We build service robots for hospitals and sell them through dealers, who install and maintain them.
Wards ask us for a robot that carries medicines, samples and sterile goods between stations in a locked cabinet, so that nurses stay on the ward.

1. It carries 50 kg in all, on at least four levels. Each level takes 15 kg and a box of 330 × 350 mm, 150 mm high.
2. It drives both ways through aisles 650 mm wide and turns round on the spot in them. Staff must see over it: 1,550 mm at most. Empty, it weighs no more than 100 kg.
3. It reaches 2 m/s. Fully loaded, it climbs ramps of 1 in 12, holds there without power, and crosses 4 mm floor strips from a standstill on a dry floor.
4. It finds its own way, and watches for people ahead and behind. From full speed with full load it stops within 3 m on a level, mopped floor. A standing person can stop it at once.
5. It works 12 hours on a charge, and recharges by itself within 5 hours at our wall dock. The dock has three contacts, one above another, 22 mm apart, the middle one 86.5 mm above the floor. It gives 12 A at 29 V.
6. Staff open it by face, fingerprint or 13.56 MHz card. It stays locked when power fails, and a key then opens it.
7. A dead robot can be pushed away by hand for at least 15 minutes.
8. A half-litre bottle that breaks inside must not reach the electrics, on a ramp either. The robot is wiped with disinfectant every day.
9. A dealer's technician changes battery, wheels and sensors on site with hand tools. The base must later take other storage bodies.
10. We plan 300 a year. It is a middle-priced product: cost matters, but not above reliability.

## Design

**What the ramp and the aisle ask**

I plan for 80 kg empty, but the pieces add up to an estimated 87 kg, so I size for 137 kg loaded. On a 1 in 12 ramp the weight pulls back with 137 × 9.81 × 0.083 = 112 N, and rolling adds about 20 N. The aisle fixes the outline. With corner centres at 200 and 145 mm and a bumper radius of 75 mm, the turning circle is 2 × (247 + 75) = 644 mm.

**Turning about the middle**

That circle only holds if the robot turns about its own centre. With driven wheels at one end, on the castors' line at x = 192, the far corner would sweep a circle of nearly a metre. So two driven wheels stand in the middle and a swivel castor stands near each corner. Wheels with rollers could also turn on the spot, but they cost more and run roughly over floor strips.

**Keeping six wheels on the floor**

Six wheels on a rigid frame would leave the driven ones hanging at the foot of a ramp. Over the castors' 384 mm base the gap there is 192 × 0.083 / 2 = 8 mm. The driven wheels therefore get ±12 mm of sprung travel.

A swing arm was the first idea. In a hard stop each wheel brakes with 62 N at the floor, 85 mm below the axle. On a 100 mm arm pivoted at axle height that adds or removes 53 N of wheel load, so grip would depend on direction. Vertical guidance avoids this. Each milled carrier runs on two 12 mm posts, 110 mm apart. The tyre stands 58 mm outboard of them and twists the carrier, so it runs in ball bushings instead of plain ones, which could stick.

Four springs, each giving 86 N when compressed by 38 mm, press down with about 345 N. With the drives' own weight, the two wheels bear about 430 N. More would help grip but unload the castors, which keep the tall body steady.

**A drive that fits beside the battery**

Between tyre and battery only 65 mm remain, too little for a motor with a gearbox in line. A direct hub motor sits inside the 170 mm tyre and needs no gears. The ramp asks 132 N × 0.085 m / 2 = 5.6 Nm of each wheel, against 6 Nm rated and 15 Nm peak. At 225 rpm the robot runs at 2 m/s.

A 6 Nm spring-applied brake in each hub holds 2 × 6 / 0.085 = 141 N without power. The axle is hollow C45 steel, because the motor lead runs through it. If one side's stops carry half the loaded robot, its flats see 672 N × 44 mm / 394 mm³ = 75 MPa. Doubled for the notch where the flats begin, that is 150 MPa, against a fatigue strength of some 250 MPa.

**Seeing and stopping**

One scanner on the roof would miss stretched-out legs and low trolleys. I put a lidar at each end in a 44 mm slot between base and cabinet. Each sees about 250°, and the blind wedge beside the robot ends some 80 mm outside its doors. Four 25 mm steel posts carry the cabinet across the slot. A depth camera and a soft contact bumper at each end add to this; the bumpers are for knocks at a crawl only.

On a stop the motors brake with 125 N, which asks a grip of 125 / 430 = 0.29. That gives 0.91 m/s², so 2.2 m from full speed and 0.2 m for reaction. A safety relay watches the speed and then drops the brakes. Stop buttons sit on the cap, 1.2 m up, and in the base.

**Weight low, liquids above**

The chassis is a folded 4 mm steel pan. Its middle lies 64 mm lower than the ledges over the castors, so the 10.5 kg battery stands at 36 mm instead of 100 mm. The battery reaches up through the deck, and most of the electronics lie round it, under the cargo floor. A formed tray with a foam seal lies above them. It holds 3 litres when level and about 1 litre on the ramp.

**A cabinet that stays locked**

One wide door would swing some 430 mm out into the corridor; two leaves swing out about 175 mm each. Each leaf turns on two hidden hinges whose pins are bonded into blind bores, so they cannot be driven out. Sprung bolts drop into the doors and are lifted by solenoids, so power loss leaves them locked. For that case a key turns a cam that pulls a cord to each bolt. It draws about 11 mm, of which 3.5 mm is play, and the bolts engage by 5 mm.

Three stainless shelves and the tray give four levels. The terminal on the cap carries display, face camera, fingerprint and card readers. Its rim is plastic, because a metal ring would weaken the card reader's field.

**Processes for 300 a year**

- **Sheet parts** are laser cut and folded, which needs no tools of their own.
- **Large covers** are vacuum formed in ABS. Injection tools of that size would not pay back. Forming asks for 1° of draft and rounded edges.
- **Uprights** come from one aluminium extrusion, about 1.1 km a year, which carries its die. One section gives the panel groove, screw ports and thick lands for hinges and shelves.
- **Hub parts** are turned, and carriers milled.
- **The terminal's back** is injection moulded, since it needs internal bosses and ribs and its tool is small.
- **Tyres and bumpers** are pressed in rubber.

Motors, brakes, bearings, castors, battery, sensors, latches, computers and the motor drive are bought; the power, motion and lock boards are our own.

**Leads, assembly and service**

The base's leads end in four keyed sockets. Four plugs come down through the deck, and with four M8 screws into the slot posts they join cabinet and base electrically and mechanically. Another body can be built on the same deck. Motor leads hang in free loops for the suspension.

Each hub is built and wired on the bench, then clamped into its carrier from below. The wired base cover goes on next, then the cabinet. The battery goes in through the door opening, before cargo floor, shelves and doors. Wheels and castors come off downward, and a lidar lifts out through the slot. A camera comes out through its window's opening, once the bonded window is cut free.

**Check against the brief**

1. Load and levels: met. The smallest clear height is 168 mm. 15 kg at mid-span bend a shelf with 147 N × 350 mm / 4 / 159 mm³ = 81 MPa, and the floor with slightly less; the steel yields at some 210 MPa.
2. Aisle: driving through met, 440 mm wide. Turning isn't shown: 644 mm leave only 3 mm a side for the covers' tolerance and the steering error. Both have to be worked out, and the outline must shrink if they need more. Height met, 1,387 mm. Mass met by estimate, 87 kg; the changes below make it 96 kg or more, to be added up again.
3. Speed met, 2 m/s. Ramp to be tested: 5.6 of 6 Nm before any ballast, which may use up the rest, with a grip of 0.31 that a wet ramp may not give. Holding met by the brakes, 141 N against 112 N; the grip of 0.26 that it needs is to be tested on a wet ramp. Strips to be tested: with the castors trailing, the front pair asks about 255 N, a grip of 0.59, which only a dry floor gives. Ballast rests on the castors: 9 kg put 49 N more on the front pair and ask about 25 N more, a grip of 0.65. Higher sills need a run-up.
4. Finding its way: to be tested. Stopping to be tested: 2.4 m by calculation, if the mopped floor gives the grip of 0.29. Stop button met. Two weak spots remain. The lidars that fit the slot are not safety-rated scanners, so watching for people is missed: it does not reach the level expected of driverless trucks. Before release, safety-rated scanners must take their place; they are taller, so the slot and its posts must grow, which lifts the cabinet and costs more. How far has to be worked out with the scanner chosen. Down a full ramp only about 33 N of braking is left over, so the navigation computer slows the robot to 1 m/s before each ramp on its map, and the motion board holds it to that while the inertial sensor shows a slope. From there 33 N stop 137 kg in 2.1 m, and reaction adds 0.1 m. The safety relay knows the speed but not the slope, so the lidars' fields are sized for the ramp up to 1 m/s, and are 2.7 m long from there on. Nothing safety-rated thus holds it to 1 m/s on a ramp: before release the relay must get a safe slope signal. With 9 kg of ballast the 2.1 m become about 2.7 m, so the fields must grow as well.
5. Running time: 85% of 1,152 Wh at an estimated 82 W gives 12 hours, with no reserve; to be tested. Safety-rated scanners and ballast will use more, and with them this battery misses the 12 hours, so before release it must grow too, by an amount still to be worked out; the lifted cabinet gives it the height, and its weight counts as ballast. Charging met, 45 Ah / 12 A, so about 4 hours once docked; the larger battery must keep to the 5 hours too. Finding the dock is to be tested. Dock contacts met: three, 22 mm apart, the middle one at 86.5 mm.
6. Locking and key: met. Access: camera and both readers are fitted; recognising staff is to be tested.
7. Pushing by hand: met. A backup pack of 9.6 Wh feeds 24 W of brakes for over 20 minutes.
8. Spill met for what lands in the tray, about 1 litre on the ramp. At the front the seal has no wall to press on, so splashes down the doors are to be tested. Disinfectant to be tested, since alcohol can craze acrylic windows and light strips; if it does, they need another plastic.
9. Service met for battery, wheels, castors, lidars and cameras; missed for the small corner sensors and the bumpers' safety edges, which are glued in. Before release these, and the inserts and bumpers that cover them, must be held by screws reached from outside, at the price of more joints to wipe, and their leads, which run through to the base's sockets, need plugs within reach. How screws can hold thin rubber, and acrylic that alcohol can craze, has to be worked out. To drop a wheel out, the robot has to be raised by about 140 mm. A suspension spring is harder: cabinet and base cover must come off. Other bodies: met.
10. Volume suits the processes. Cost: not costed; quotes have to be added up before release. Reliability isn't proven: brakes, suspension and latches need life tests.

One more trade-off: the outline is slender. Empty, an estimated sideways push of 100 N at the cap tips it; to be tested. Someone leaning on it can push harder, so standing firm is missed: before release the castors must stand further apart across the robot, on a squarer plan inside the same turning circle, with ballast in the chassis. How much of each has to be worked out: the bay must still take the boxes, the shorter wheelbase must keep the castors down in a hard stop, and on the ramp each motor has only 0.4 Nm to spare, enough for some 9 kg. The castors stand 236 mm from the centre, so a square plan puts them at most 236 / √2 = 167 mm to each side instead of 137. That gives 100 × 167 / 137 × 96 / 87 = 135 N, and a little less with the taller slot, so the cap also carries two self-adhesive signs that forbid leaning, one toward the doors and one toward the back. Leaning can exceed 135 N too, and a sign doesn't prevent it. Which push the robot must withstand is still to be asked of the buyer; more may take a lower cabinet, or stronger motors and more ballast, of which the 100 kg limit leaves 4 kg at most. None of the changes asked for before release is in the model yet: it still has the lidars that are not safety-rated in the 44 mm slot, the 1,152 Wh battery, the glued-in corner sensors and safety edges and the castors at 137 mm to each side, and it has no ballast and no safe slope signal.

design.py (build123d, millimetres) builds the pieces and their assembly, and ends with product, the parts list, where each made piece names the folder of its shop programs. Its other words: bodies: what moves as one, the first standing still; joins: how the copies of a body hold; joints: a tree, each at 0 in the pose drawn; stops: copies that meet at the end of a range; couples: gears, screws, belts and cables; followers: pushed along until they touch; rolls: how it runs on the floor; springs: their two ends; cables: drawn only; order: each copy with the way it comes from, and how far; show: about six seconds of the product at work; along: threaded on before the wire is fixed; bends: pressed aside as the other moves; carries: the load of its use; yearly: how many are made in a year; spec: the ratings, loads, sizes and flows of such a product; drives: what moves each axis; tools: tool points with their payload. Part 1 of 4:

FILE: design.py
"""Hospital delivery robot: a two-door locking cabinet on a base with two sprung hub drives and four casters.

X is travel, the doors face -Y, and the origin lies on the floor between the drive wheels.
"""
import math
from functools import cache

from build123d import *


# Plan: every skin is a rounded rectangle about the same four corner centres
CORNER_X, CORNER_Y = 200, 145
DRAFT = 1
FORMED_T = 3  # wall of the vacuum-formed covers
EDGE_BREAK = 0.3  # radius that is brushed onto the cut edges of sheet that is too large or too limp to tumble

# Metric screws: pitch, clearance hole, and head diameter and height by standard
PITCH = {3: 0.5, 4: 0.7, 5: 0.8, 6: 1, 8: 1.25}
CLEAR = {3: 3.4, 4: 4.5, 5: 5.5, 6: 6.6, 8: 9}
BUTTON_HEAD = {3: (5.7, 1.65), 4: (7.6, 2.2), 5: (9.5, 2.75), 6: (10.5, 3.3), 8: (14, 4.4)}
SOCKET_HEAD = {3: (5.5, 3), 4: (7, 4), 5: (8.5, 5), 6: (10, 6), 8: (13, 8)}
KEY = {3: 2, 4: 2.5, 5: 3, 6: 4, 8: 5}
SUNK = 2.24  # ISO 10642 head over thread diameter
STANDOFF_D, CLINCH_D = 4.2, 5.4

# Base shell and what sits in it
SHELL_Z, SHELL_H, SHELL_R, SHELL_EDGE = 31, 151, 61, 6
SHELL_TOP = SHELL_Z + SHELL_H
RIM_X, RIM_Y = 224, 165
RIM_SCREWS = [(sx * x, sy * y) for x, y in ((182, 188), (243, 100)) for sx in (1, -1) for sy in (1, -1)]
INSERT_Z, INSERT_H, INSERT_X, INSERT_Y = 154, 19, 166, 102
BUTTON_X, BUTTON_Z, CUP_D, CUP_DEPTH = -127, 129, 36, 19
STAY_X, STAY_SCREW_Z, STAY_W, STAY_T = -37, (50, 139), 30, 4
HATCH_X, HATCH_Z, HATCH_W, HATCH_H, HATCH_R, HATCH_T, HATCH_GAP = 111.5, 106, 99, 96, 5, 2, 0.6
MAGNET_X, MAGNET_TOP, MAGNET_FULCRUM = 42.5, 41, 14
WINDOW_Z, WINDOW_L, WINDOW_H = 150, 82, 23
LENSES = [(-30, 9), (-12, 12), (12, 9), (29, 7)]  # place and diameter: infrared eye, projector, infrared eye, colour
CONTACT_Z, STRIP_L, STRIP_H, STRIP_T, STRIP_PITCH, STRIP_STUDS = 86.5, 114, 18, 2, 22, 70
CONTACT_L, CONTACT_H, CONTACT_R, CONTACT_FLANGE = 118, 66, 3, 5
BUMPER_X, BUMPER_H, BUMPER_T, BUMPER_EDGE = 155, 16, 14, 7  # it stands 5 proud of doors and cap, and still turns in the aisle
BUMPER_END_DRAFT = 5  # the mould's halves shut on each other in the plane of the two ends
BUMPER_LEAD_Z, BUMPER_LEAD_D, REBATE, REBATE_H, REBATE_EDGE = 36, 8, 11.5, 13, 4
LUG_T, WASHER_T = 0.8, {4: 0.8, 6: 1.6, 8: 1.6, 12: 2.5}

# Chassis
CHASSIS_Z, CHASSIS_T, CHASSIS_R, WELL_X, LEDGE_Z = 32, 4, 52, 110, 96
FLOOR_TOP, LEDGE_TOP = CHASSIS_Z + CHASSIS_T, LEDGE_Z + CHASSIS_T
PLATE_T = 5
PLATE_TOP = SHELL_TOP - FORMED_T
PLATE_Z = PLATE_TOP - PLATE_T
PILLAR_X, PILLAR_Y, PILLAR_D = 140, 128, 14
STAY_FOOT_Y, STAY_FOOT_PITCH = 190, 16
END_STAY_X, END_STAY_Z, END_STAY_W, END_STAY_STUD = 228, 40, 90, (208, 34)
GUARD_X, GUARD_Y, GUARD_W, GUARD_TOP, GUARD_BEVEL, GUARD_T, GUARD_FOOT, GUARD_SCREW = 92, 150, 68, 187, 55, 1, 13, (100, 22)
GUARD_CROWN_W, GUARD_STEP_Z, CHEEK_T, CHEEK_DRAIN, BOSS_PLAY = 50, 172, 1.5, 5, 3
CHEEK_Y = GUARD_Y - GUARD_W / 2 - CHEEK_T

# The base's harnesses end in four bulkhead sockets: on each side one on the wheel guard for the chassis, and one on the top plate for the cover
BULKHEAD_X, BULKHEAD_Y, BULKHEAD_D, BULKHEAD_PLAY, BULKHEAD_FLANGE, BULKHEAD_FLANGE_T, BULKHEAD_GRID = 22, 91, 32, 0.4, 40, 3, 32
NOSE_L, PLUG_D, PLUG_L, PLUG_LIFT, PLUG_PLAY = 16, 38, 70, 5, 2
MOUNT_X, MOUNT_Y, MOUNT_PLAY = (-44, -1), 70, 1.5
DUCT_X, DUCT_Y, DUCT, SERVICE_DUCT, SERVICE_DUCT_Z, LANE_PITCH = 46, 69.5, (100, 15, 30), (40, 10, 25), 141, 5
GROMMET_X, GROMMET_D, SMALL_GROMMET_AT, SMALL_GROMMET_D, PLATE_CLIP_AT = 172, 20, (72, 106), 7, (190, -70)

# Casters
CASTER_D, CASTER_TRAIL, CASTER_W = 75, 20, 56
CASTER_X, CASTER_Y = 192, 137  # the swivels stand as far out as the wheels can swing inside the shell
CASTER_GRID, CASTER_PLATE_T = (56, 44), 3

# Hub drive, about its axle: z runs outboard from the middle of the tyre
WHEEL_D, WHEEL_W, WHEEL_Y, TYRE_EDGE = 170, 45, 148, 6
AXLE_Z = WHEEL_D / 2
HUB_D, HUB_BORE, HUB_WALL, HUB_BOSS = 150, 134, 4, 50
BEARING_BORE, BEARING_D, BEARING_W, BEARING_SHOULDER = 17, 40, 12, 33  # 6203
JOURNAL_D, HOUSING_D = BEARING_BORE - 0.02, BEARING_D - 0.02  # the standing inner rings slide on (g6), the turning outer rings are pressed in (N7)
WAVE_T = 0.8  # fitted height of the wave washer that takes up the end float
OUTER_BEARING_Z, INNER_BEARING_Z = WHEEL_W / 2 - HUB_WALL, -32.5
HUB_END, COVER_T, COVER_SPIGOT, COVER_END = 34, 4, 2, -42
COVER_PCD, DISC_PCD, BRAKE_PCD = 142, 60, 70
SEAL_D, SEAL_W = 35, 7
STACK_Z, STACK_L, STATOR_BORE, STATOR_D, AIR_GAP = -10, 22, 92, 121, 0.5
WEB_Z, WEB_T, SPIDER_BORE, SPIDER_BOSS, SPIDER_END, LEAD_R = 4, 8, 84, 30, OUTER_BEARING_Z - 0.1, 19.5
BRAKE_D, BRAKE_L, BRAKE_BORE, DISC_T = 80, 18.5, 46, 5.2
LINING_D, LINING_Z, LINING_T, BRAKE_GAP, SPLINE_D = 68, -12, 3, 0.3, 52
RING_D, RING_T = 64, 3
HUB_PRESS = 0.05  # of the stator hub on the axle
AXLE_SEAT, AXLE_COLLAR, AXLE_FLATS, AXLE_BORE, AXLE_TIP, AXLE_END, FLATS_Z = 20, 23, 14, 8, 30, -74, -44
KEY_W, KEY_L, KEY_DEPTH, KEY_Z = 6, 12, 3.5, 11.2  # DIN 6885
KEY_SEAT_W = KEY_W - 0.03  # P9: the key is tight in the axle
LEAD_HOLE_D, LEAD_HOLE_Z, LEAD_ANGLE, WEB_HOLE_D = 7, -19, 45, 8
LEAD_SPOT_D, LEAD_SPOT_RISE = 10, 12  # spot face of the slanted hole, and its distance along that hole from the axle's axis

# Suspension
TRAVEL = 12
CARRIER_L, CARRIER_W, CARRIER_H, CLAMP_L, CLAMP_T, CLAMP_PITCH = 152, 28, 50, 56, 12, 38
GUIDE_X, GUIDE_D, PILOT_D, PILOT_L, PILOT_PLAY, CIRCLIP_D, CIRCLIP_T = 55, 12, 8, 3.5, 0.05, 10, 1.2
BUSH_D, BUSH_L, BUSH_FLANGE, BUSH_FLANGE_T, BUSH_PITCH = 21, 57, (42, 27), 6, 32  # LMH12LUU
GUIDE_Y = WHEEL_Y + FLATS_Z - CARRIER_W / 2
AXLE_SLOT, POST_THREAD = BEARING_BORE + 0.1, 14
GUIDE_L = PLATE_Z - FLOOR_TOP
# 2.3 N/mm and 86 N each: the drive wheels bear 430 N, half of the empty robot, and pass the 125 N of a safety stop on a mopped floor (grip 0.3)
# The other half holds the casters down with 73 Nm, against 55 Nm in that stop and 62 Nm when both spring brakes drop in at speed
SPRING_D, SPRING_WIRE, SPRING_COILS, SPRING_PRELOAD = 22, 2, 9, 38
SPRING_Z = AXLE_Z + CARRIER_H / 2 + BUSH_FLANGE_T
CIRCLIP_Z = PLATE_Z - 4
SPRING_TOP = CIRCLIP_Z - WASHER_T[12]
SPRING_L = SPRING_TOP - SPRING_Z
DROP_STOP_D, BUMP_STOP_D, STOP_BORE = 22, 17, GUIDE_D - 0.4

# The battery stands on the chassis and reaches up through the deck; the electronics lie round it on the deck, under the bay's floor
BATTERY, BATTERY_R, BATTERY_PLAY = (168, 120, 256), 5, 1.5
BATTERY_TOP = FLOOR_TOP + BATTERY[2]
PAD_X, PAD_W, PAD_T, PAD_R, PAD_PLAY = (66, 102), 144, 10, 4, 0.5
STRAP_X, STRAP_W, STRAP_T, STRAP_HOLE_Y = 55, 20, 2, 74
STRAP_PAD_L, STRAP_PAD_T, STRAP_RISE = 100, 4, 2.8
DRIVE_AT, COMPUTER_AT, UNIT_GRID = (140, 88), (-132, 88), (56, 122)
DRIVE_PLUGS = (-44, -22, 0, 22, 44)  # supply, right wheel, left wheel, control, safety
CONTACTOR_AT, FUSE_AT, FUSE_CASE, CONTACTOR_PITCH = (140, -8), (188, -66), (18, 32, 22), 48
RELAY_AT, RELAY, RELAY_GRID = (-150, -55), (120, 99, 45), (70, 110)
CONVERTER_AT, BACKUP_AT, MODULE, MODULE_GRID = (0, -138), (-135, -152), (88, 48, 22), (98, 36)
POWER_AT, MOTION_AT, IMU_AT = (140, -90), (0, 145), (140, -160)
BOARD, BOARD_GRID, DECK_STANDOFF, CEILING_STANDOFF = (66, 96, 1.6), (56, 86), 10, 10
CHIP_X, CHIP_Y, GAP_PAD = 14, (-14, 16), (20, 54)  # the power board's two converters, and the pad that cools them
SOCKETS = {5 * side + k + 1: (x, 15 * k - 30) for side, x in enumerate((-27, 27)) for k in range(5)}  # J1 to J10 along a board's long edges
SERVICE_X, SERVICE_Y, SERVICE_W, SERVICE_H, BRACKET_T = 123, -173, 56, 52, 2
SERVICE_SCREWS = [(6, 16), (22, 16)]
BREAKER_AT, BREAKER_HOLE, RELEASE_AT, PORT_AT = (-14, 27), (18, 36), (14, 38), (14, 17)
CAMERA_X, CAMERA, CAMERA_SCREWS, CAMERA_PILOT, CAMERA_SINK = 229, (25, WINDOW_L - 2, WINDOW_H - 2), [(-21, 5), (21, -5)], 10, 4
BRACKET_SCREWS = [(210, 15), (210, -15)]

# Lidar slot
LIDAR_X, LIDAR_W, LIDAR_H, LIDAR_GRID, LIDAR_BASE = 215, 56, 41, 40, 11
LIDAR_SOCKET_Y, LIDAR_SOCKET_Z, LIDAR_SOCKET_D, LIDAR_SOCKET_L = 5.5, 6.2, 8, 6
RISER_X, RISER_Y, RISER_R, RISER_T, RISER_TABS = 90, 183, 15, 1.5, (80, 150)
GRILLE_D, GRILLE_PITCH, GRILLE_COUNT, FAN_GRID = 3, 5.5, (19, 5), 32
SLOT_POST_X, SLOT_POST_Y, SLOT_POST_D, SLOT_POST_THREAD = 72, 140, 25, 16
SPIGOT_HOLE, SPIGOT_L, SPIGOT_PLAY, DECK_PLAY = 11, 4, 0.1, 0.5

# Deck and cabinet body
BAND_Z, BAND_H, BAND_R, BAND_EDGE, BAND_OPENING, NOTCH_Y, NOTCH_W = 226, 30, 62, 5, (430, 320), 147, 18
DECK_Z = BAND_Z + FORMED_T
DECK_R, DECK_T = 56, 5
DECK_TOP = DECK_Z + DECK_T
SLOT_H, RISER_H = DECK_Z - PLATE_TOP, BAND_Z - PLATE_TOP - 0.3
BAND_SCREW = (240, 90)
LIGHT_H, LIGHT_T, LIGHT_TIP = 19, 4, 42
BODY_R, BODY_TOP, SKIRT_TOP, PANEL_T = 58, 1180, 298, 2
BODY_X, BODY_Y = CORNER_X + BODY_R, CORNER_Y + BODY_R
BODY_H = BODY_TOP - DECK_TOP
BODY_MID = DECK_TOP + BODY_H / 2
BAY_X, GROOVE_LIP, GROOVE_DEPTH, GROOVE_PLAY = 192, 1.5, 6, 0.7
PORTS = [(232, 152), (200, 192)]  # screw ports of the uprights
RAIL_H, RAIL_W, RAIL_T, RAIL_SCREW = 78, 24, 2, (120, 189)
SILL_TOP, CEILING_TOP = DECK_TOP + RAIL_H, BODY_TOP - RAIL_H
LOCK_X, LOCK_Z = -12, 266
LOCK_D, LOCK_FLATS, LOCK_PLAY = 12, 10.6, 0.2  # double-D barrel
LOCK_L, CAM_T, CAM_ARM, CAM_FLATS, CORD_EAR_X, CORD_BRACKET_T = 20.2, 2, 8, 6, 32, 1.5
FRAME_T, FRAME_WINDOW, FRAME_GUSSET = 4, (352, 344), (30, 52)

# Cargo bay
FLOOR_T, CEILING_T, LINER_T, LINER_BACK, SHELF_T = 1.2, 2, 0.8, 201, 1
LADDER_Y, LADDER_PITCH, LADDER_STEPS = 170, 100, 7
SHELF_STEPS = (-2, 0, 2)
LEDGE_W, LEDGE_RISE, RUNNER_L, RUNNER_T, SHELF_L, SHELF_W, SHELF_LIP = 16, 14, 380, 1.5, 378, 388, 15
GASKET_W, GASKET_T, GASKET_WALL, GASKET_Z = 8, 5, 0.6, (298, 1116)
SEAM_W, SEAM_T, SEAM_WALL = 4, 2.4, 0.4
TRAY_H, TRAY_SKIRT, TRAY_R, TRAY_T, TRAY_SEAL_W, TRAY_SEAL_T, TRAY_SQUEEZE, COVE_R = 24, 8, 30, 2, 4, 4, 1.2, 10
CLIP_X, CLIP_Z, TRUNK_Y, CAN_Y, STOP_LEAD_Y, CORD_Y = BAY_X + 7, (500, 900), 66, 30, -90, -120

# Doors and back skin
DOOR_R, DOOR_Z, DOOR_H, DOOR_GAP, RETURN_Y = 70, 276, 890, 2, 102
DOOR_MID = DOOR_Z + DOOR_H / 2
STEP_X, STEP_H = 176, 29
STEP_RAMP = [(0, 0.3), (14, 0.55), (28, 0.78), (42, 0.94), (56, 1)]  # degrees round the corner, share of the step
SKIN_T, CORE_T, PAN_T, BACK_CORE_T, CORE_BORDER = 1.5, 6, 1, 10, 38
DOOR_INSIDE = DOOR_R - SKIN_T - CORE_T - PAN_T
BACK_SCREW_X, BACK_SCREW_Z = 150, (296, 1146)
DOOR_SWING = 110
PIVOT_X, PIVOT_Y, HINGE_RISE, HINGE_PLAY = 264, 107.5, 290, 1
PIN_D, PIN_L, KNUCKLE_R, KNUCKLE_H, HINGE_BUSH_D, HINGE_FLANGE = 4, 80, 4, 22, 5.5, 0.5
FIXED_ARC, FIXED_T, FIXED_WEB, FIXED_SCREW_ANGLE, FIXED_SCREW_Z, STOP_FACE, HEEL = 18, 3, 4, 11, 28, -1.5, 5.3
LEAF_L, LEAF_H, LEAF_SCREWS, HINGE_CHANNEL = 36, 40, (18, 29), 12
FORK_H = LEAF_H + 2 * HINGE_FLANGE + HINGE_PLAY
FIXED_H = FORK_H + 2 * KNUCKLE_H
PIN_HOLE_D, PIN_SINK = PIN_D + 0.03, 1
PIN_FLOOR = FIXED_H / 2 - PIN_SINK - PIN_L
PIN_TIP = PIN_FLOOR - 1.7  # of the drill's point
LATCH_X, LATCH_Y, BOLT_D, BOLT_THROW, BOLT_REACH, LATCH_PITCH = 55, -164, 8, 8, 11.5, 20
STRIKER_W, STRIKER_T, STRIKER_PITCH, STRIKER_DROP, STRIKER_BITE, STRIKER_SLIDE = 36, 3, 20, 17, 5, 2
LIFTER_X, LIFTER_D, LIFTER_Z, LIFTER_PLAY, CORD_Z = 8, 3, 18, 3.5, 36
STRIKER_TOP = CEILING_TOP - BOLT_REACH + STRIKER_BITE
PLUNGER_X, PLUNGER_Z, PLUNGER_THROW = 110, 1142, 6

# Top bay
LOCK_BOARD_AT, ROUTER_AT, ROUTER_GRID = (-70, 20), (70, 70), (80, 50)
SPACER_X, SPACER_Y, SPACER_L, ACCESS_D = 160, 135, 18, 12
BUFFER_D, BUFFER_END_X, BUFFER_CORNER, BUFFER_SIDE = 20, 240, (227, 172), (80, 187)
ANTENNA, ANTENNA_X, ANTENNA_Y, RESET_AT = (100, 20, 1), 215, 175, (-100, 70)

# Cap and terminal
CAP_H, CAP_R, CAP_SKIRT, CAP_BEVEL, GLOW_T = 25, 70, 11, 45, 3
CAP_T, CAP_PLATE, CAP_PLATE_T = 3.25, (350, 300), 2  # the cap's top stays thicker than its skirt
FRAME_TOP = BODY_TOP + FRAME_T
CAP_UNDER = FRAME_TOP + SPACER_L + CAP_PLATE_T
CAP_TOP = CAP_UNDER + CAP_T
CAP_Z = CAP_TOP - CAP_H
STOP_AT, STOP_D, STOP_H = (-192, -150), 28, 22
SIGN, SIGN_Y = (240, 36, 0.5), 176  # on the flat of the cap, before the terminal and at the back
SCREEN_Y, SCREEN_Z, LEAN = -153, 1224, 17
SCREEN_W, SCREEN_H, SCREEN_R, SCREEN_RIM_T, RIM_WALL, BEZEL_T = 288, 170, 14, 9, 1.5, 2
DISPLAY_AT, DISPLAY, DISPLAY_CASE = (-28, -1), (191, 120), (202, 128, 5)
LENS_AT, FINGER_AT, FINGER, CARD_AT = (-28, 68), (106, 30), (12, 18), (106, -31)
FINGER_CASE, CARD_CASE = (20, 26, 7), (40, 44, 5)
BACK_W, BACK_H, BACK_R, BACK_DEPTH, BACK_WALL = 272, 152, 10, 32, 2.5
RIB_T, RIB_H, RIB_PITCH = 1.5, 14, 18
BACK_GRID, SBC_AT, SBC_GRID, SBC_LIFT = (220, 140), (-10, 10), (78, 50), 6
NECK_AT, NECK_D, NECK_WALL, NECK_L, NECK_PLAY = (60, -125), 16, 2, 30, 0.5
FOOT_X, FOOT_W, FOOT_T, FOOT_TOE, FOOT_HEEL = 84, 22, 6, -152, -10
FASCIA_H, FASCIA_FOOT, FASCIA_T = 12, 14, 1
FOOT_SCREW_Y, FOOT_FACE_V = (-100, -83), (-56, -34)

# The terminal's face: origin at its middle, z toward the user
SCREEN = Plane((0, SCREEN_Y, SCREEN_Z), (1, 0, 0), (0, -math.cos(math.radians(LEAN)), math.sin(math.radians(LEAN)))).location * Pos(0, SCREEN_H / 2)
UP, DOWN, EAST, WEST, BACK, FRONT = (0, 0, 1), (0, 0, -1), (1, 0, 0), (-1, 0, 0), (0, 1, 0), (0, -1, 0)
HALF_TURN = Rot(0, 0, 180)


def at(x, y, z, way=UP):
    """A place whose z points the given way."""
    return Plane((x, y, z), x_dir=(0, 1, 0) if way[0] else (1, 0, 0), z_dir=way).location


def four(x, y):
    return [(x, y), (-x, y), (-x, -y), (x, -y)]


def grid(centre, pitch):
    return [(centre[0] + x, centre[1] + y) for x, y in four(pitch[0] / 2, pitch[1] / 2)]


def ring(pcd, count, start=0):
    return [(pcd / 2 * math.cos(a), pcd / 2 * math.sin(a)) for a in (math.radians(start + 360 * k / count) for k in range(count))]


def shell_r(z):
    """Corner radius of the base shell's outside at height z."""
    return SHELL_R - (z - SHELL_Z) * math.tan(math.radians(DRAFT))


def on_side(x, z):
    """On the outside of the base shell's door side: x along it, y up, z out."""
    return Pos(x, -CORNER_Y - shell_r(z), z) * Rot(90 - DRAFT, 0, 0)


def on_end(y, z):
    """On the outside of the base shell's charging end: x along it, y up, z out."""
    return Pos(CORNER_X + shell_r(z), y, z) * Rot(0, 0, 90) * Rot(90 - DRAFT, 0, 0)


def plan(r):
    """The robot's plan outline with corner radius r."""
    with BuildSketch() as outline:
        RectangleRounded(2 * (CORNER_X + r), 2 * (CORNER_Y + r), r)
    return outline.sketch


def folded(points, t, radii=None):
    """The section of a bent strip: points run along one face, the metal lies to their right; radii are the inside ones."""
    corners = [Vector(p) for p in points]
    ways = [(b - a).normalized() for a, b in zip(corners, corners[1:])]
    rights = [Vector(w.Y, -w.X) for w in ways]
    other = [c + (p + q) * (t / (1 + p.dot(q))) for c, p, q in zip(corners, rights[:1] + rights, rights + rights[-1:])]
    radii = radii or [t] * (len(corners) - 2)
    with BuildSketch() as section:
        Polygon(*reversed(corners), *other, align=None)
        for k, r in enumerate(radii, 1):
            inner, outer = (corners[k], other[k]) if ways[k - 1].cross(ways[k]).Z > 0 else (other[k], corners[k])
            fillet(section.vertices().sort_by_distance(outer)[0], r + t)
            fillet(section.vertices().sort_by_distance(inner)[0], r)
    return section.sketch


def cut_edges(sheet, t):
    """The square edges that the laser leaves along both faces of a sheet; those across its thickness and round its holes are left out."""
    normals = {}
    for face in sheet.faces():
        for edge in face.edges():
            normals.setdefault(edge, []).append(face.normal_at(edge @ 0.5))
    return [edge for edge, ways in normals.items() if abs(ways[0].dot(ways[-1])) < 0.1 and abs(edge.length - t) > 0.05 and not edge.is_closed]


def round_corner(stations):
    """A cutter that follows a corner about the z axis, square to the skin: stations are (x on the straight, angle, y on the straight, z from, z to)."""
    sections = []
    for x, angle, y, z0, z1 in stations:
        out = Vector(math.sin(math.radians(angle)), -math.cos(math.radians(angle)))
        sections.append(Wire.make_polygon([Vector(x, y, z) + out * r for r, z in ((BODY_R - 8, z0), (DOOR_R + 8, z0), (DOOR_R + 8, z1), (BODY_R - 8, z1))]))
    return Solid.make_loft(sections, ruled=True)


def tapped(d, depth):
    """A blind tapped hole at the current locations, drilled three pitches deeper."""
    Cylinder(d / 2, depth, align=(Align.CENTER, Align.CENTER, Align.MAX), mode=Mode.SUBTRACT)
    Cylinder((d - PITCH[d]) / 2, depth + 3 * PITCH[d], align=(Align.CENTER, Align.CENTER, Align.MAX), mode=Mode.SUBTRACT)


def holes(points, d):
    """Holes right through along z."""
    with Locations(*points):
        Hole(d / 2)


def block(l, w, z0, z1, centre=(0, 0), r=0, mode=Mode.ADD):
    """A rectangular pad or pocket between two heights."""
    with BuildSketch(Plane.XY.offset(z0)) as outline:
        with Locations(centre):
            RectangleRounded(l, w, r) if r else Rectangle(l, w)
    extrude(outline.sketch, z1 - z0, mode=mode)


def disc(d, z0, z1, centre=(0, 0), mode=Mode.ADD):
    """A round pad or pocket between two heights."""
    with Locations((*centre, (z0 + z1) / 2)):
        Cylinder(d / 2, z1 - z0, mode=mode)


def tube(d, bore, z0, z1):
    with BuildPart() as sleeve:
        disc(d, z0, z1)
        disc(bore, z0, z1, mode=Mode.SUBTRACT)
    return sleeve.part


def turned(profile, mode=Mode.ADD):
    """Revolves a profile of (diameter, z) points about z."""
    with BuildSketch(Plane.XZ) as half:
        Polygon(*[(d / 2, z) for d, z in profile], align=None)
    revolve(half.sketch, Axis.Z, mode=mode)


# ---------------------------------------------------------------- base skin

@cache
def shell_form(wall=0):
    """The base shell as one solid; with a wall, the room inside it."""
    with BuildPart() as form:
        extrude(plan(SHELL_R - wall), SHELL_H - wall, taper=DRAFT)
        fillet(form.faces().sort_by(Axis.Z)[-1].edges(), SHELL_EDGE - wall)
    return form.part


def rim_opening():
    with BuildSketch() as opening:
        Rectangle(2 * RIM_X, 2 * RIM_Y)
        Rectangle(2 * RISER_X + 4, 2 * RISER_Y + 6)
        Rectangle(2 * LIDAR_X + LIDAR_W + 6, LIDAR_W + 10)
        fillet(opening.vertices(), 4)
    return opening.sketch


def make_base_shell():
    with BuildPart() as shell:
        add(shell_form())
        add(shell_form(FORMED_T), mode=Mode.SUBTRACT)
        extrude(rim_opening().moved(Pos(0, 0, SHELL_H)), -FORMED_T, mode=Mode.SUBTRACT)
        holes(RIM_SCREWS, CLEAR[4])
        # Door side: stop button, service hatch and the screws of the side stay
        with BuildSketch(Plane.XZ.offset(CORNER_Y)):
            with Locations((BUTTON_X, BUTTON_Z - SHELL_Z)):
                Circle(CUP_D / 2)
            with Locations((HATCH_X, HATCH_Z - SHELL_Z)):
                RectangleRounded(HATCH_W, HATCH_H, HATCH_R)
            with Locations(*[(STAY_X, z - SHELL_Z) for z in STAY_SCREW_Z]):
                Circle(CLEAR[4] / 2)
        extrude(amount=2 * SHELL_R, mode=Mode.SUBTRACT)
        with Locations(*[at(-STAY_X, CORNER_Y + SHELL_R, z - SHELL_Z, BACK) for z in STAY_SCREW_Z]):
            Hole(CLEAR[4] / 2, 10)
        # Charging end, and a camera window at each end
        with BuildSketch(Plane.YZ):
            with Locations((0, CONTACT_Z - SHELL_Z)):
                RectangleRounded(CONTACT_L, CONTACT_H, CONTACT_R)
        extrude(amount=2 * CORNER_X, mode=Mode.SUBTRACT)
        with BuildSketch(Plane.YZ):
            with Locations((0, WINDOW_Z - SHELL_Z)):
                SlotOverall(WINDOW_L, WINDOW_H)
            SlotCenterToCenter(2 * (BUMPER_LEAD_Z - SHELL_Z), BUMPER_LEAD_D, rotation=90)  # the bumper's lead is laid into this notch
        extrude(amount=2 * CORNER_X, both=True, mode=Mode.SUBTRACT)
        # A slot round each corner, cut from the side and from the end
        for plane, centre, start in ((Plane.XZ, CORNER_Y, INSERT_X), (Plane.YZ, CORNER_X, INSERT_Y)):
            for way in (1, -1):
                with BuildSketch(plane.offset(way * centre)):
                    with Locations(*[(s * (start + SHELL_R * 2), INSERT_Z - SHELL_Z) for s in (1, -1)]):
                        SlotOverall(SHELL_R * 4, INSERT_H)
                extrude(amount=way * SHELL_R, mode=Mode.SUBTRACT)
    return shell.part


def corner_strip(r, t, back, run):
    """The section of a strip round one corner, outside radius r, from x = -back on the side to y = run on the end."""
    return folded([(r, run), (r, -r), (-back, -r)], t, [r - t])


def make_corner_insert():
    back, run, h = CORNER_X - INSERT_X - 0.2, CORNER_Y - INSERT_Y - 0.2, INSERT_H - 0.4
    with BuildPart() as insert:
        extrude(corner_strip(shell_r(INSERT_Z), FORMED_T, back, run), h / 2, both=True)
        for plane, length, way in ((Plane.XZ, back, -1), (Plane.YZ, run, 1)):
            with BuildSketch(plane):
                with Locations((way * (length - 100), 0)):
                    SlotOverall(200, h)
            extrude(amount=100, both=True, mode=Mode.INTERSECT)
    return insert.part


def make_hatch():
    with BuildPart() as hatch:
        block(HATCH_W - 2 * HATCH_GAP, HATCH_H - 2 * HATCH_GAP, -HATCH_T, 0, r=HATCH_R - HATCH_GAP)
    return hatch.part


def make_camera_window():
    with BuildPart() as window:
        with BuildSketch():
            SlotOverall(WINDOW_L - 0.4, WINDOW_H - 0.4)
        extrude(amount=-FORMED_T)
        for x, d in LENSES:
            holes([(x, 0)], d)
    return window.part


def make_button_cup():
    """Sinks the base's stop button flush with the shell."""
    with BuildPart() as cup:
        turned(CUP_PROFILE)
    return cup.part


CUP_PROFILE = [(CUP_D, 0), (CUP_D, -CUP_DEPTH), (16.2, -CUP_DEPTH), (16.2, -CUP_DEPTH - 3), (CUP_D + 6, -CUP_DEPTH - 3), (CUP_D + 6, -3), (CUP_D + 12, -3), (CUP_D + 12, 0)]
STRIP_ROWS = [(0, k * STRIP_PITCH) for k in (1, 0, -1)]
STRIP_STUD_PLACES = [(s * STRIP_STUDS / 2, y) for _, y in STRIP_ROWS for s in (1, -1)]


def make_contact_block():
    """Insulates the three charging strips; its flange is bonded behind the shell."""
    with BuildPart() as carrier:
        block(CONTACT_L + 16, CONTACT_H + 16, -FORMED_T - CONTACT_FLANGE, -FORMED_T, r=6)
        block(CONTACT_L - 0.6, CONTACT_H - 0.6, -FORMED_T, 0, r=CONTACT_R)
        for row in STRIP_ROWS:
            block(STRIP_L + 0.4, STRIP_H + 0.4, 0.5 - STRIP_T, 0, row, r=2.2, mode=Mode.SUBTRACT)
        holes(STRIP_STUD_PLACES, CLEAR[4])
    return carrier.part


def make_charging_strip():
    with BuildPart() as strip:
        block(STRIP_L, STRIP_H, -STRIP_T, 0, r=2)
        holes([(s * STRIP_STUDS / 2, 0) for s in (1, -1)], 4)
    return strip.part


BUMPER_ENDS = Plane(Pos(BUMPER_X, 0, BUMPER_H / 2) * Rot(0, 90 + BUMPER_END_DRAFT, 0))


def bumper_room():
    """The hollow of both bumpers."""
    with BuildPart() as room:
        extrude(plan(SHELL_R + REBATE), REBATE_H, taper=DRAFT)
        fillet(room.faces().sort_by(Axis.Z)[-1].edges(), REBATE_EDGE)
    return room.part


def make_bumper():
    """A thin rubber hood round one end, bonded along its top; it gives way onto the safety edge inside it."""
    with BuildPart() as bumper:
        extrude(plan(SHELL_R + BUMPER_T), BUMPER_H, taper=DRAFT)
        fillet(bumper.faces().sort_by(Axis.Z)[-1].edges(), BUMPER_EDGE)
        add(shell_form(), mode=Mode.SUBTRACT)
        add(bumper_room(), mode=Mode.SUBTRACT)
        split(bisect_by=BUMPER_ENDS)
    return bumper.part


def make_riser():
    """One half of the black wall that closes the middle of the lidar slot; fan and loudspeaker breathe through it."""
    with BuildPart() as riser:
        extrude(folded([(RISER_X, -0.25), (RISER_X, -RISER_Y), (-RISER_X, -RISER_Y), (-RISER_X, -0.25)], RISER_T, [RISER_R] * 2), RISER_H)
        for x in (RISER_X - RISER_T / 2, RISER_T / 2 - RISER_X):
            for y in RISER_TABS:
                block(RISER_T, 5.6, -4, 0, (x, -y))
        with BuildSketch(Plane.XZ.offset(RISER_Y)):
            with Locations((0, RISER_H / 2)):
                with GridLocations(GRILLE_PITCH, GRILLE_PITCH, *GRILLE_COUNT):
                    Circle(GRILLE_D / 2)
                with GridLocations(FAN_GRID, FAN_GRID, 2, 2):
                    Circle(CLEAR[3] / 2)
        extrude(amount=-RISER_T, mode=Mode.SUBTRACT)
    return riser.part


# ---------------------------------------------------------------- cabinet skin

@cache
def band_form(wall=0):
    """The deck band as one solid, hanging from its top edge; with a wall, the room inside it."""
    with BuildPart() as form:
        extrude(plan(BAND_R - wall), wall - BAND_H, taper=DRAFT)
        fillet(form.faces().sort_by(Axis.Z)[0].edges(), BAND_EDGE - wall)
    return form.part


def band_notches():
    with BuildSketch() as notches:
        for s in (1, -1):
            Polygon((s * NOTCH_Y, 3), (s * NOTCH_Y, -NOTCH_W - 6), (s * (NOTCH_Y + NOTCH_W + 2), 3), align=None)
        fillet(notches.vertices().group_by(Axis.Y)[0], 1.6)
    return notches.sketch


PORT_PLACES = [p for port in PORTS for p in four(*port)]


def make_deck_band():
    with BuildPart() as band:
        add(band_form())
        add(band_form(FORMED_T), mode=Mode.SUBTRACT)
        block(*BAND_OPENING, -BAND_H, 0, r=30, mode=Mode.SUBTRACT)
        holes(four(*BAND_SCREW) + four(*RAIL_SCREW), CLEAR[4])
        holes(PORT_PLACES, 12)
        extrude(Plane.YZ * band_notches(), 2 * CORNER_X, both=True, mode=Mode.SUBTRACT)
    return band.part


def make_light_strip():
    """Opal diffuser across one end, running out to a point in each corner."""
    tip = round_corner([(0, 90 - a, 0, LIGHT_H - (LIGHT_H - 2) * (a / LIGHT_TIP) ** 2 + 0.001, 2 * LIGHT_H) for a in range(0, LIGHT_TIP + 1, 6)])
    rest = round_corner([(x, a, 0, -1, 2 * LIGHT_H) for x, a in ((0, 90 - LIGHT_TIP), (0, 25), (0, 0), (-2, 0))])
    with BuildPart() as strip:
        extrude(corner_strip(BODY_R + LIGHT_T, LIGHT_T, 1, CORNER_Y), LIGHT_H)
        add(tip, mode=Mode.SUBTRACT)
        add(rest, mode=Mode.SUBTRACT)
        mirror(about=Plane.XZ.offset(-CORNER_Y))
    return strip.part


def upright_section():
    """Extruded corner about its corner centre: a groove for the end panel, thick walls for the hinge and the shelf runners, two screw ports."""
    inner = BAY_X - CORNER_X
    (ax, ay), (bx, by) = ports = [(x - CORNER_X, y - CORNER_Y) for x, y in PORTS]
    with BuildSketch() as void:
        Circle(BODY_R - 2)
        with Locations((inner + 2.5, 2)):
            Rectangle(2 * BODY_R, BODY_R, align=Align.MIN, mode=Mode.INTERSECT)
        with Locations((BODY_R - 7, 0)):
            Rectangle(7, 17, align=Align.MIN, mode=Mode.SUBTRACT)
        with Locations((inner, LADDER_Y - CORNER_Y)):
            RectangleRounded(12, 10, 1, mode=Mode.SUBTRACT)
        with Locations((ax, 0)):
            SlotOverall(2 * ay + 11, 11, rotation=90, mode=Mode.SUBTRACT)
        with Locations((inner, by)):
            SlotOverall(2 * (bx - inner) + 11, 11, mode=Mode.SUBTRACT)
        fillet(void.vertices().filter_by(lambda v: v.Y < 2.1), 1)
    with BuildSketch() as section:
        Circle(BODY_R)
        Rectangle(BODY_R, BODY_R, align=Align.MIN, mode=Mode.INTERSECT)
        Rectangle(-inner, BODY_R, align=(Align.MAX, Align.MIN))
        add(void.sketch, mode=Mode.SUBTRACT)
        with Locations((BODY_R - GROOVE_LIP, 0)):
            Rectangle(PANEL_T + GROOVE_PLAY, GROOVE_DEPTH, align=(Align.MAX, Align.MIN), mode=Mode.SUBTRACT)
        with Locations(*ports):
            Circle(2.5, mode=Mode.SUBTRACT)
    return section.sketch


LADDER = [(k - LADDER_STEPS // 2) * LADDER_PITCH for k in range(LADDER_STEPS)]


def make_upright(hinged=False):
    with BuildPart() as upright:
        extrude(upright_section(), BODY_H / 2, both=True)
        with Locations(*[(x - CORNER_X, y - CORNER_Y, s * BODY_H / 2) for x, y in PORTS for s in (1, -1)]):
            Hole(3, 14)
        with Locations(*[at(BAY_X - CORNER_X, LADDER_Y - CORNER_Y, z, WEST) for z in LADDER]):
            Hole(2, 7)
        if hinged:
            with Locations(*[Rot(0, 0, FIXED_SCREW_ANGLE) * at(BODY_R, 0, s * HINGE_RISE + t * FIXED_SCREW_Z, EAST) for s in (1, -1) for t in (1, -1)]):
                Hole(2, 8)
    return upright.part


def make_hinge_upright():
    return make_upright(hinged=True)


PANEL_W, PANEL_H = 2 * (CORNER_Y + GROOVE_DEPTH) - 1.2, BODY_TOP - SKIRT_TOP - 0.8
LIGHT_Z = BAND_Z + BAND_H


def make_end_panel():
    with BuildPart() as panel:
        block(PANEL_W, PANEL_H, -PANEL_T, 0)
    return panel.part


def make_end_skirt():
    h = SKIRT_TOP - DECK_TOP
    with BuildPart() as skirt:
        block(PANEL_W, h, -PANEL_T, 0)
        block(272, 10, -PANEL_T, 0, (0, LIGHT_Z + LIGHT_H / 2 - DECK_TOP - h / 2), r=2, mode=Mode.SUBTRACT)
    return skirt.part


def cross_rail(web_holes):
    """The dark channel above or below the bay; web_holes are (x, z over its foot, diameter)."""
    with BuildPart() as rail:
        extrude(Plane.YZ * folded([(RAIL_W, 0), (0, 0), (0, RAIL_H), (RAIL_W, RAIL_H)], RAIL_T), BAY_X - 0.5, both=True)
        holes([(s * RAIL_SCREW[0], BODY_Y - RAIL_SCREW[1]) for s in (1, -1)], CLINCH_D)
        for x, z, d in web_holes:
            with Locations(at(x, 0, z, FRONT)):
                Hole(d / 2, RAIL_T)
    return rail.part


def double_d(play=0):
    """The section of the key lock's barrel; with play, the cut-out that keeps it from turning."""
    with BuildSketch() as section:
        Circle((LOCK_D + play) / 2)
        Rectangle(2 * LOCK_D, LOCK_FLATS + play, mode=Mode.INTERSECT)
    return section.sketch


def make_front_sill():
    with BuildPart() as sill:
        add(cross_rail([]))
        extrude(at(LOCK_X, 0, LOCK_Z - DECK_TOP, FRONT) * double_d(LOCK_PLAY), -RAIL_T, mode=Mode.SUBTRACT)
    return sill.part


def make_front_header():
    return cross_rail([(s * PLUNGER_X, PLUNGER_Z - CEILING_TOP, 12.2) for s in (1, -1)])


def make_back_rail():
    return cross_rail([(s * BACK_SCREW_X, z, CLEAR[4]) for s in (1, -1) for z in (BACK_SCREW_Z[0] - DECK_TOP, BACK_SCREW_Z[1] - CEILING_TOP)])


def step_cutters():
    """Take the top and bottom edges of a door or the back skin down in a ramp round the corner."""
    flat, top = CORNER_X - STEP_X, DOOR_H / 2
    lead = flat / (STEP_RAMP[0][1] * STEP_H)
    line = [(-flat - lead, 0, 0, top + 1), *[(0, a, 0, top - share * STEP_H) for a, share in STEP_RAMP], (0, 90, 0, top - STEP_H), (0, 90, CORNER_Y, top - STEP_H)]
    return [round_corner([(x, a, y, s * z, s * (top + 10)) for x, a, y, z in line]) for s in (1, -1)]


def door_layer(section):
    """A sheet of door height on this section, about the right front corner's centre."""
    with BuildPart() as layer:
        extrude(section, DOOR_H / 2, both=True)
        add(step_cutters(), mode=Mode.SUBTRACT)
    return layer.part


RETURN = CORNER_Y - RETURN_Y
DOOR_EDGE = DOOR_GAP / 2 - CORNER_X
PIVOT = (PIVOT_X - CORNER_X, CORNER_Y - PIVOT_Y)
HINGE_Z = [BODY_MID + s * HINGE_RISE for s in (-1, 1)]
LEAF_Z = [HINGE_Z[0] - HINGE_PLAY / 2, HINGE_Z[1]]  # the door stands on its lower hinge, and floats in the upper one


def make_door_skin(as_cut=False):
    with BuildPart() as skin:
        add(door_layer(folded([(DOOR_R, RETURN), (DOOR_R, -DOOR_R), (DOOR_EDGE, -DOOR_R), (DOOR_EDGE, -DOOR_INSIDE)], SKIN_T, [DOOR_R - SKIN_T, SKIN_T])))
        if not as_cut:
            fillet(cut_edges(skin.part, SKIN_T), EDGE_BREAK)
    return skin.part


def make_back_skin(as_cut=False):
    r = BODY_R + BACK_CORE_T + SKIN_T
    with BuildPart() as skin:
        add(door_layer(folded([(BODY_R + 0.5, RETURN), (r, RETURN), (r, -r), (-CORNER_X, -r)], SKIN_T, [SKIN_T, r - SKIN_T])))
        if not as_cut:
            fillet([edge for edge in cut_edges(skin.part, SKIN_T) if edge.center().X > 1 - CORNER_X], EDGE_BREAK)
        mirror(about=Plane.YZ.offset(-CORNER_X))
    return skin.part


# ---------------------------------------------------------------- cap and terminal

@cache
def cap_form(wall=0, top=0):
    """The cap as one solid; with a wall, the room inside it."""
    skirt = CAP_SKIRT - wall * math.tan(math.radians(CAP_BEVEL / 2))
    with BuildPart() as form:
        extrude(plan(CAP_R - wall), skirt, taper=2 * DRAFT)
        extrude(form.faces().sort_by(Axis.Z)[-1], CAP_H - top - skirt, taper=CAP_BEVEL)
        fillet([e for e in form.edges() if e.bounding_box().size.Z < 0.01 and e.center().Z > 1], 6 - wall)
    return form.part


FOOT_PLACES = [(s * FOOT_X, y) for s in (1, -1) for y in FOOT_SCREW_Y]

def make_cap():
    with BuildPart() as cap:
        add(cap_form())
        add(cap_form(FORMED_T, CAP_T), mode=Mode.SUBTRACT)
        holes([STOP_AT], 16.2)
        holes([RESET_AT], 12.2)
        holes([NECK_AT], NECK_D + 0.2)
        holes(FOOT_PLACES, CLEAR[5])
    return cap.part


def make_glow_ring():
    """Light guide under the cap's edge."""
    with BuildPart() as glow:
        extrude(plan(CAP_R - 1), GLOW_T)
        extrude(plan(BODY_R + 0.5), GLOW_T, mode=Mode.SUBTRACT)
    return glow.part


def make_screen_rim():
    """Plastic, painted silver, so that no metal lies round the card reader's coil."""
    with BuildPart() as rim:
        block(SCREEN_W, SCREEN_H, -SCREEN_RIM_T, 0, r=SCREEN_R)
        block(SCREEN_W - 2 * RIM_WALL, SCREEN_H - 2 * RIM_WALL, -BEZEL_T, 0, r=SCREEN_R - RIM_WALL, mode=Mode.SUBTRACT)
        for centre, (l, w, _) in ((DISPLAY_AT, DISPLAY_CASE), (FINGER_AT, FINGER_CASE), (CARD_AT, CARD_CASE)):
            block(l + 2, w + 2, -SCREEN_RIM_T, 0, centre, r=3.5, mode=Mode.SUBTRACT)
        holes([LENS_AT], 5)
        holes(grid((0, 0), BACK_GRID), 4)
    return rim.part


def make_bezel():
    with BuildPart() as bezel:
        block(SCREEN_W - 2 * RIM_WALL - 0.4, SCREEN_H - 2 * RIM_WALL - 0.4, -BEZEL_T, 0, r=SCREEN_R - RIM_WALL - 0.2)
        for centre, (l, w) in ((DISPLAY_AT, DISPLAY), (FINGER_AT, FINGER)):
            block(l + 0.4, w + 0.4, -BEZEL_T, 0, centre, r=1, mode=Mode.SUBTRACT)
        holes([LENS_AT], 5)
    return bezel.part


SCREEN_BACK_Z = -SCREEN_RIM_T - BACK_DEPTH
FOOT_FACE_PLACES = [(s * FOOT_X, v) for s in (1, -1) for v in FOOT_FACE_V]


BACK_FLOOR = SCREEN_BACK_Z + BACK_WALL
NECK = SCREEN.inverse() * at(*NECK_AT, CAP_TOP, DOWN)


def drafted(d, z0, z1, centre, mode):
    """A round boss or core pin, widest at z0."""
    with BuildSketch(Plane.XY.offset(z0)) as root:
        with Locations(centre):
            Circle(d / 2)
    extrude(root.sketch, z1 - z0, taper=DRAFT, mode=mode)


def screen_back_room():
    """The inside of the terminal's housing, round its screw wells, the bosses for its computer and the ribs beside each foot."""
    with BuildPart() as room:
        with BuildSketch(Plane.XY.offset(-SCREEN_RIM_T)):
            RectangleRounded(BACK_W - 2 * BACK_WALL, BACK_H - 2 * BACK_WALL, BACK_R - BACK_WALL)
        extrude(amount=BACK_WALL - BACK_DEPTH, taper=DRAFT)
        for place in grid((0, 0), BACK_GRID):
            drafted(10.8, BACK_FLOOR, -SCREEN_RIM_T, place, Mode.SUBTRACT)
        for place in grid(SBC_AT, SBC_GRID):
            drafted(8, BACK_FLOOR, BACK_FLOOR + SBC_LIFT, place, Mode.SUBTRACT)
            disc(4, BACK_FLOOR, BACK_FLOOR + SBC_LIFT, place)
        fillet(room.faces().sort_by(Axis.Z)[0].edges().filter_by(lambda edge: edge.length > 13), 1)
        with BuildSketch(Plane.XZ) as ribs:
            with Locations((0, BACK_FLOOR)):
                Rectangle(BACK_W, BACK_WALL, align=(Align.CENTER, Align.MAX))
            with Locations(*[(s * FOOT_X + t * RIB_PITCH / 2, BACK_FLOOR) for s in (1, -1) for t in (1, -1)]):
                Trapezoid(RIB_T, RIB_H, 90 - DRAFT, align=(Align.CENTER, Align.MIN))
            fillet(ribs.vertices().group_by(Axis.Y)[1].filter_by(lambda v: abs(v.X) < FOOT_X + RIB_PITCH), 0.7)
        extrude(amount=BACK_H / 2, both=True, mode=Mode.SUBTRACT)
    return room.part


def make_screen_back(drilled=True):
    with BuildPart() as back:
        with BuildSketch(Plane.XY.offset(-SCREEN_RIM_T)):
            RectangleRounded(BACK_W, BACK_H, BACK_R)
        extrude(amount=-BACK_DEPTH, taper=DRAFT)
        fillet(back.faces().sort_by(Axis.Z)[0].edges(), 1 + BACK_WALL)
        add(screen_back_room(), mode=Mode.SUBTRACT)
        for place in grid((0, 0), BACK_GRID):
            drafted(7.4, SCREEN_BACK_Z, -SCREEN_RIM_T - 3, place, Mode.SUBTRACT)
        holes(grid((0, 0), BACK_GRID), CLEAR[3])
        if drilled:
            holes(FOOT_FACE_PLACES, CLEAR[4])
            with Locations(NECK):
                Hole((NECK_D + NECK_PLAY) / 2, NECK_L)
    return back.part


def make_cable_neck():
    """Hides the terminal's cables on their way into the cap."""
    return tube(NECK_D, NECK_D - 2 * NECK_WALL, 0, NECK_L)


def foot_profile():
    """(y, height over the cap): a flat foot, and a gusset whose face leans with the terminal."""
    low, high = ((SCREEN * Pos(0, v, SCREEN_BACK_Z)).position - Vector(0, 0, CAP_TOP) for v in (-SCREEN_H / 2, -20))
    root = low.Y + (FOOT_T - low.Z) * math.tan(math.radians(LEAN))
    return [(FOOT_TOE, 0), (FOOT_HEEL, 0), (FOOT_HEEL, FOOT_T), (FOOT_SCREW_Y[1] + 13, FOOT_T), (high.Y + 16, high.Z - 5), (high.Y, high.Z), (root, FOOT_T), (FOOT_TOE, FOOT_T)]


def make_screen_foot():
    profile = foot_profile()
    with BuildPart() as foot:
        with BuildSketch(Plane.YZ) as side:
            Polygon(*profile, align=None)
            fillet([side.vertices().sort_by_distance((*profile[k], 0))[0] for k in (3, 6)], 5.5)
        extrude(amount=FOOT_W / 2, both=True)
        with Locations(*[at(0, y, 0, DOWN) for y in FOOT_SCREW_Y]):
            tapped(5, 12)
        with Locations(*[Pos(0, 0, -CAP_TOP) * SCREEN * Pos(0, v, SCREEN_BACK_Z) for v in FOOT_FACE_V]):
            tapped(4, 9)
    return foot.part


def make_stand_fascia(as_cut=False):
    """The bright strip between the terminal's feet; it hides the cables' neck."""
    with BuildPart() as fascia:
        extrude(Plane.YZ * folded([(FASCIA_FOOT, 0), (0, 0), (0, FASCIA_H)], FASCIA_T), FOOT_X - FOOT_W / 2 - 0.5, both=True)
        if not as_cut:
            fillet(cut_edges(fascia.part, FASCIA_T), EDGE_BREAK)
    return fascia.part


# ---------------------------------------------------------------- hub drive and suspension

TYRE_Z = WHEEL_W / 2
COVER_Z = -TYRE_Z - COVER_T
COVER_FACE = -TYRE_Z + COVER_SPIGOT
COLLAR_Z = COVER_FACE + WAVE_T
SEAL_Z = INNER_BEARING_Z - 2 - SEAL_W
RING_Z = OUTER_BEARING_Z + 1 - RING_T
STACK_END = STACK_Z + STACK_L

HUB_OUTSIDE = [(HUB_BOSS - 2, HUB_END), (HUB_BOSS, HUB_END - 1), (HUB_BOSS, TYRE_Z), (HUB_D - 2, TYRE_Z), (HUB_D, TYRE_Z - 1), (HUB_D, -TYRE_Z)]
HUB_INSIDE = [(HUB_BORE + 1, -TYRE_Z), (HUB_BORE, 0.5 - TYRE_Z), (HUB_BORE, STACK_END), (HUB_BORE - 4, STACK_END), (HUB_BORE - 4, OUTER_BEARING_Z), (RING_D + 0.1, OUTER_BEARING_Z),
              (RING_D + 0.1, OUTER_BEARING_Z + 1), (BEARING_D + 1, OUTER_BEARING_Z + 1), (HOUSING_D, OUTER_BEARING_Z + 1.5), (HOUSING_D, OUTER_BEARING_Z + BEARING_W),
              (BEARING_SHOULDER, OUTER_BEARING_Z + BEARING_W), (BEARING_SHOULDER, HUB_END - 2.5)]


def make_hub_shell():
    with BuildPart() as shell:
        turned([(0, HUB_END), *HUB_OUTSIDE, *HUB_INSIDE, (0, HUB_END - 2.5)])
        with Locations(*[at(x, y, -TYRE_Z, DOWN) for x, y in ring(COVER_PCD, 6)]):
            tapped(4, 10)
    return shell.part


COVER_OUTSIDE = [(HUB_BOSS - 2, COVER_END), (HUB_BOSS, COVER_END + 1), (HUB_BOSS, COVER_Z), (HUB_D - 1, COVER_Z), (HUB_D, COVER_Z + 0.5), (HUB_D, -TYRE_Z)]
COVER_PILOT = [(HUB_BORE - 1.05, COVER_FACE), (HUB_BORE - 0.05, COVER_FACE - 0.5), (HUB_BORE - 0.05, -TYRE_Z), (HUB_D, -TYRE_Z)]
COVER_SEAT = [(BEARING_D + 1, COVER_FACE), (HOUSING_D, COVER_FACE - 0.5), (HOUSING_D, INNER_BEARING_Z), (BEARING_SHOULDER - 2, INNER_BEARING_Z)]
COVER_SEAL_SEAT = [(SEAL_D + 1, COVER_END), (SEAL_D, COVER_END + 0.5), (SEAL_D, SEAL_Z + SEAL_W), (BEARING_SHOULDER - 2, SEAL_Z + SEAL_W)]


def make_hub_cover():
    with BuildPart() as cover:
        turned([*COVER_OUTSIDE, *COVER_PILOT[-2::-1], *COVER_SEAT, *COVER_SEAL_SEAT[::-1]])
        holes(ring(COVER_PCD, 6) + ring(DISC_PCD, 3), CLEAR[4])
    return cover.part


def make_tyre():
    with BuildPart() as tyre:
        Cylinder(WHEEL_D / 2, WHEEL_W)
        fillet(tyre.edges().filter_by(GeomType.CIRCLE), TYRE_EDGE)
        Hole(HUB_D / 2 + 0.05)
    return tyre.part


AXLE_OUTBOARD = [(BEARING_BORE - 1, AXLE_TIP), (JOURNAL_D, AXLE_TIP - 0.5), (JOURNAL_D, OUTER_BEARING_Z), (AXLE_SEAT - 0.6, OUTER_BEARING_Z), (AXLE_SEAT + HUB_PRESS, OUTER_BEARING_Z - 0.5),
                 (AXLE_SEAT + HUB_PRESS, WEB_Z), (AXLE_COLLAR, WEB_Z), (AXLE_COLLAR, COLLAR_Z)]
AXLE_INBOARD = [(BEARING_BORE - 1, AXLE_END), (JOURNAL_D, AXLE_END + 0.5), (JOURNAL_D, COLLAR_Z), (AXLE_COLLAR, COLLAR_Z)]
LEAD_HOLE = Pos(0, 0, LEAD_HOLE_Z) * Rot(0, -LEAD_ANGLE, 0)
LEAD_SPOT = LEAD_HOLE * Pos(0, 0, LEAD_SPOT_RISE)


def make_axle():
    """Fixed and hollow: the motor's leads come in at its end and leave by a slanted, spot-faced hole beside the brake."""
    with BuildPart() as axle:
        turned([(0, AXLE_TIP), *AXLE_OUTBOARD, *AXLE_INBOARD[-2::-1], (AXLE_BORE, AXLE_END), (AXLE_BORE, LEAD_HOLE_Z + 4), (0, LEAD_HOLE_Z + 4)])
        for s in (1, -1):
            block(BEARING_BORE, 4, AXLE_END, FLATS_Z, (0, s * (AXLE_FLATS / 2 + 2)), mode=Mode.SUBTRACT)
        with BuildSketch(Plane.YZ.offset(AXLE_SEAT / 2 - KEY_DEPTH)):
            with Locations((0, KEY_Z)):
                SlotOverall(KEY_L, KEY_SEAT_W, rotation=90)
        extrude(amount=KEY_W, mode=Mode.SUBTRACT)
        with Locations(LEAD_HOLE):
            Cylinder(LEAD_HOLE_D / 2, 40, align=(Align.CENTER, Align.CENTER, Align.MIN), mode=Mode.SUBTRACT)
        with Locations(LEAD_SPOT):
            Cylinder(LEAD_SPOT_D / 2, AXLE_COLLAR, align=(Align.CENTER, Align.CENTER, Align.MIN), mode=Mode.SUBTRACT)
    return axle.part


SPIDER_OUTSIDE = [(AXLE_COLLAR, SPIDER_END), (AXLE_COLLAR, SPIDER_END - 1), (SPIDER_BOSS - 1, SPIDER_END - 1), (SPIDER_BOSS, SPIDER_END - 1.5), (SPIDER_BOSS, WEB_Z + WEB_T),
                  (STATOR_BORE - 1.05, WEB_Z + WEB_T), (STATOR_BORE - 0.05, WEB_Z + WEB_T - 0.5), (STATOR_BORE - 0.05, STACK_Z), (STATOR_BORE + 4, STACK_Z), (STATOR_BORE + 4, STACK_Z - 2)]
SPIDER_INSIDE = [(SPIDER_BORE + 1, STACK_Z - 2), (SPIDER_BORE, STACK_Z - 1.5), (SPIDER_BORE, WEB_Z), (AXLE_SEAT + 1.4, WEB_Z), (AXLE_SEAT, WEB_Z + 0.7), (AXLE_SEAT, SPIDER_END)]
KEYWAY_TO = AXLE_SEAT / 2 + 2.8


def make_stator_hub():
    """Keyed to the axle, between its collar and the outer bearing; carries the stator outside and the brake inside."""
    with BuildPart() as hub:
        turned([*SPIDER_OUTSIDE, *SPIDER_INSIDE])
        block(KEYWAY_TO, KEY_W, WEB_Z, SPIDER_END, (KEYWAY_TO / 2, 0), mode=Mode.SUBTRACT)
        holes(ring(BRAKE_PCD, 3), CLEAR[4])
        holes([(-LEAD_R, 0)], WEB_HOLE_D)
    return hub.part


CLAMP_FACE = 0.5 - AXLE_FLATS / 2
BUSH_SCREWS = [(s * GUIDE_X + t * BUSH_PITCH / 2, 0) for s in (1, -1) for t in (1, -1)]


def make_carrier():
    """Rolls on two guide posts in linear ball bushings; the axle's upper flat lies in its slot."""
    with BuildPart() as carrier:
        block(CARRIER_L, CARRIER_W, -CARRIER_H / 2, CARRIER_H / 2, r=6)
        block(CLAMP_L + 2, CARRIER_W, -CARRIER_H / 2, CLAMP_FACE, mode=Mode.SUBTRACT)
        block(AXLE_SLOT, CARRIER_W, CLAMP_FACE, AXLE_FLATS / 2, mode=Mode.SUBTRACT)
        with Locations(*[(s * GUIDE_X, 0, CARRIER_H / 2) for s in (1, -1)]):
            CounterSinkHole(BUSH_D / 2, BUSH_D / 2 + 0.6, counter_sink_angle=90)
        holes([(s * CLAMP_PITCH / 2, 0) for s in (1, -1)], 8)
        with Locations(*[(x, y, CARRIER_H / 2) for x, y in BUSH_SCREWS]):
            tapped(4, 10)
    return carrier.part


def make_axle_clamp():
    with BuildPart() as clamp:
        block(CLAMP_L, CARRIER_W, -CLAMP_T, 0)
        holes([(s * CLAMP_PITCH / 2, 0) for s in (1, -1)], CLEAR[8])
    return clamp.part
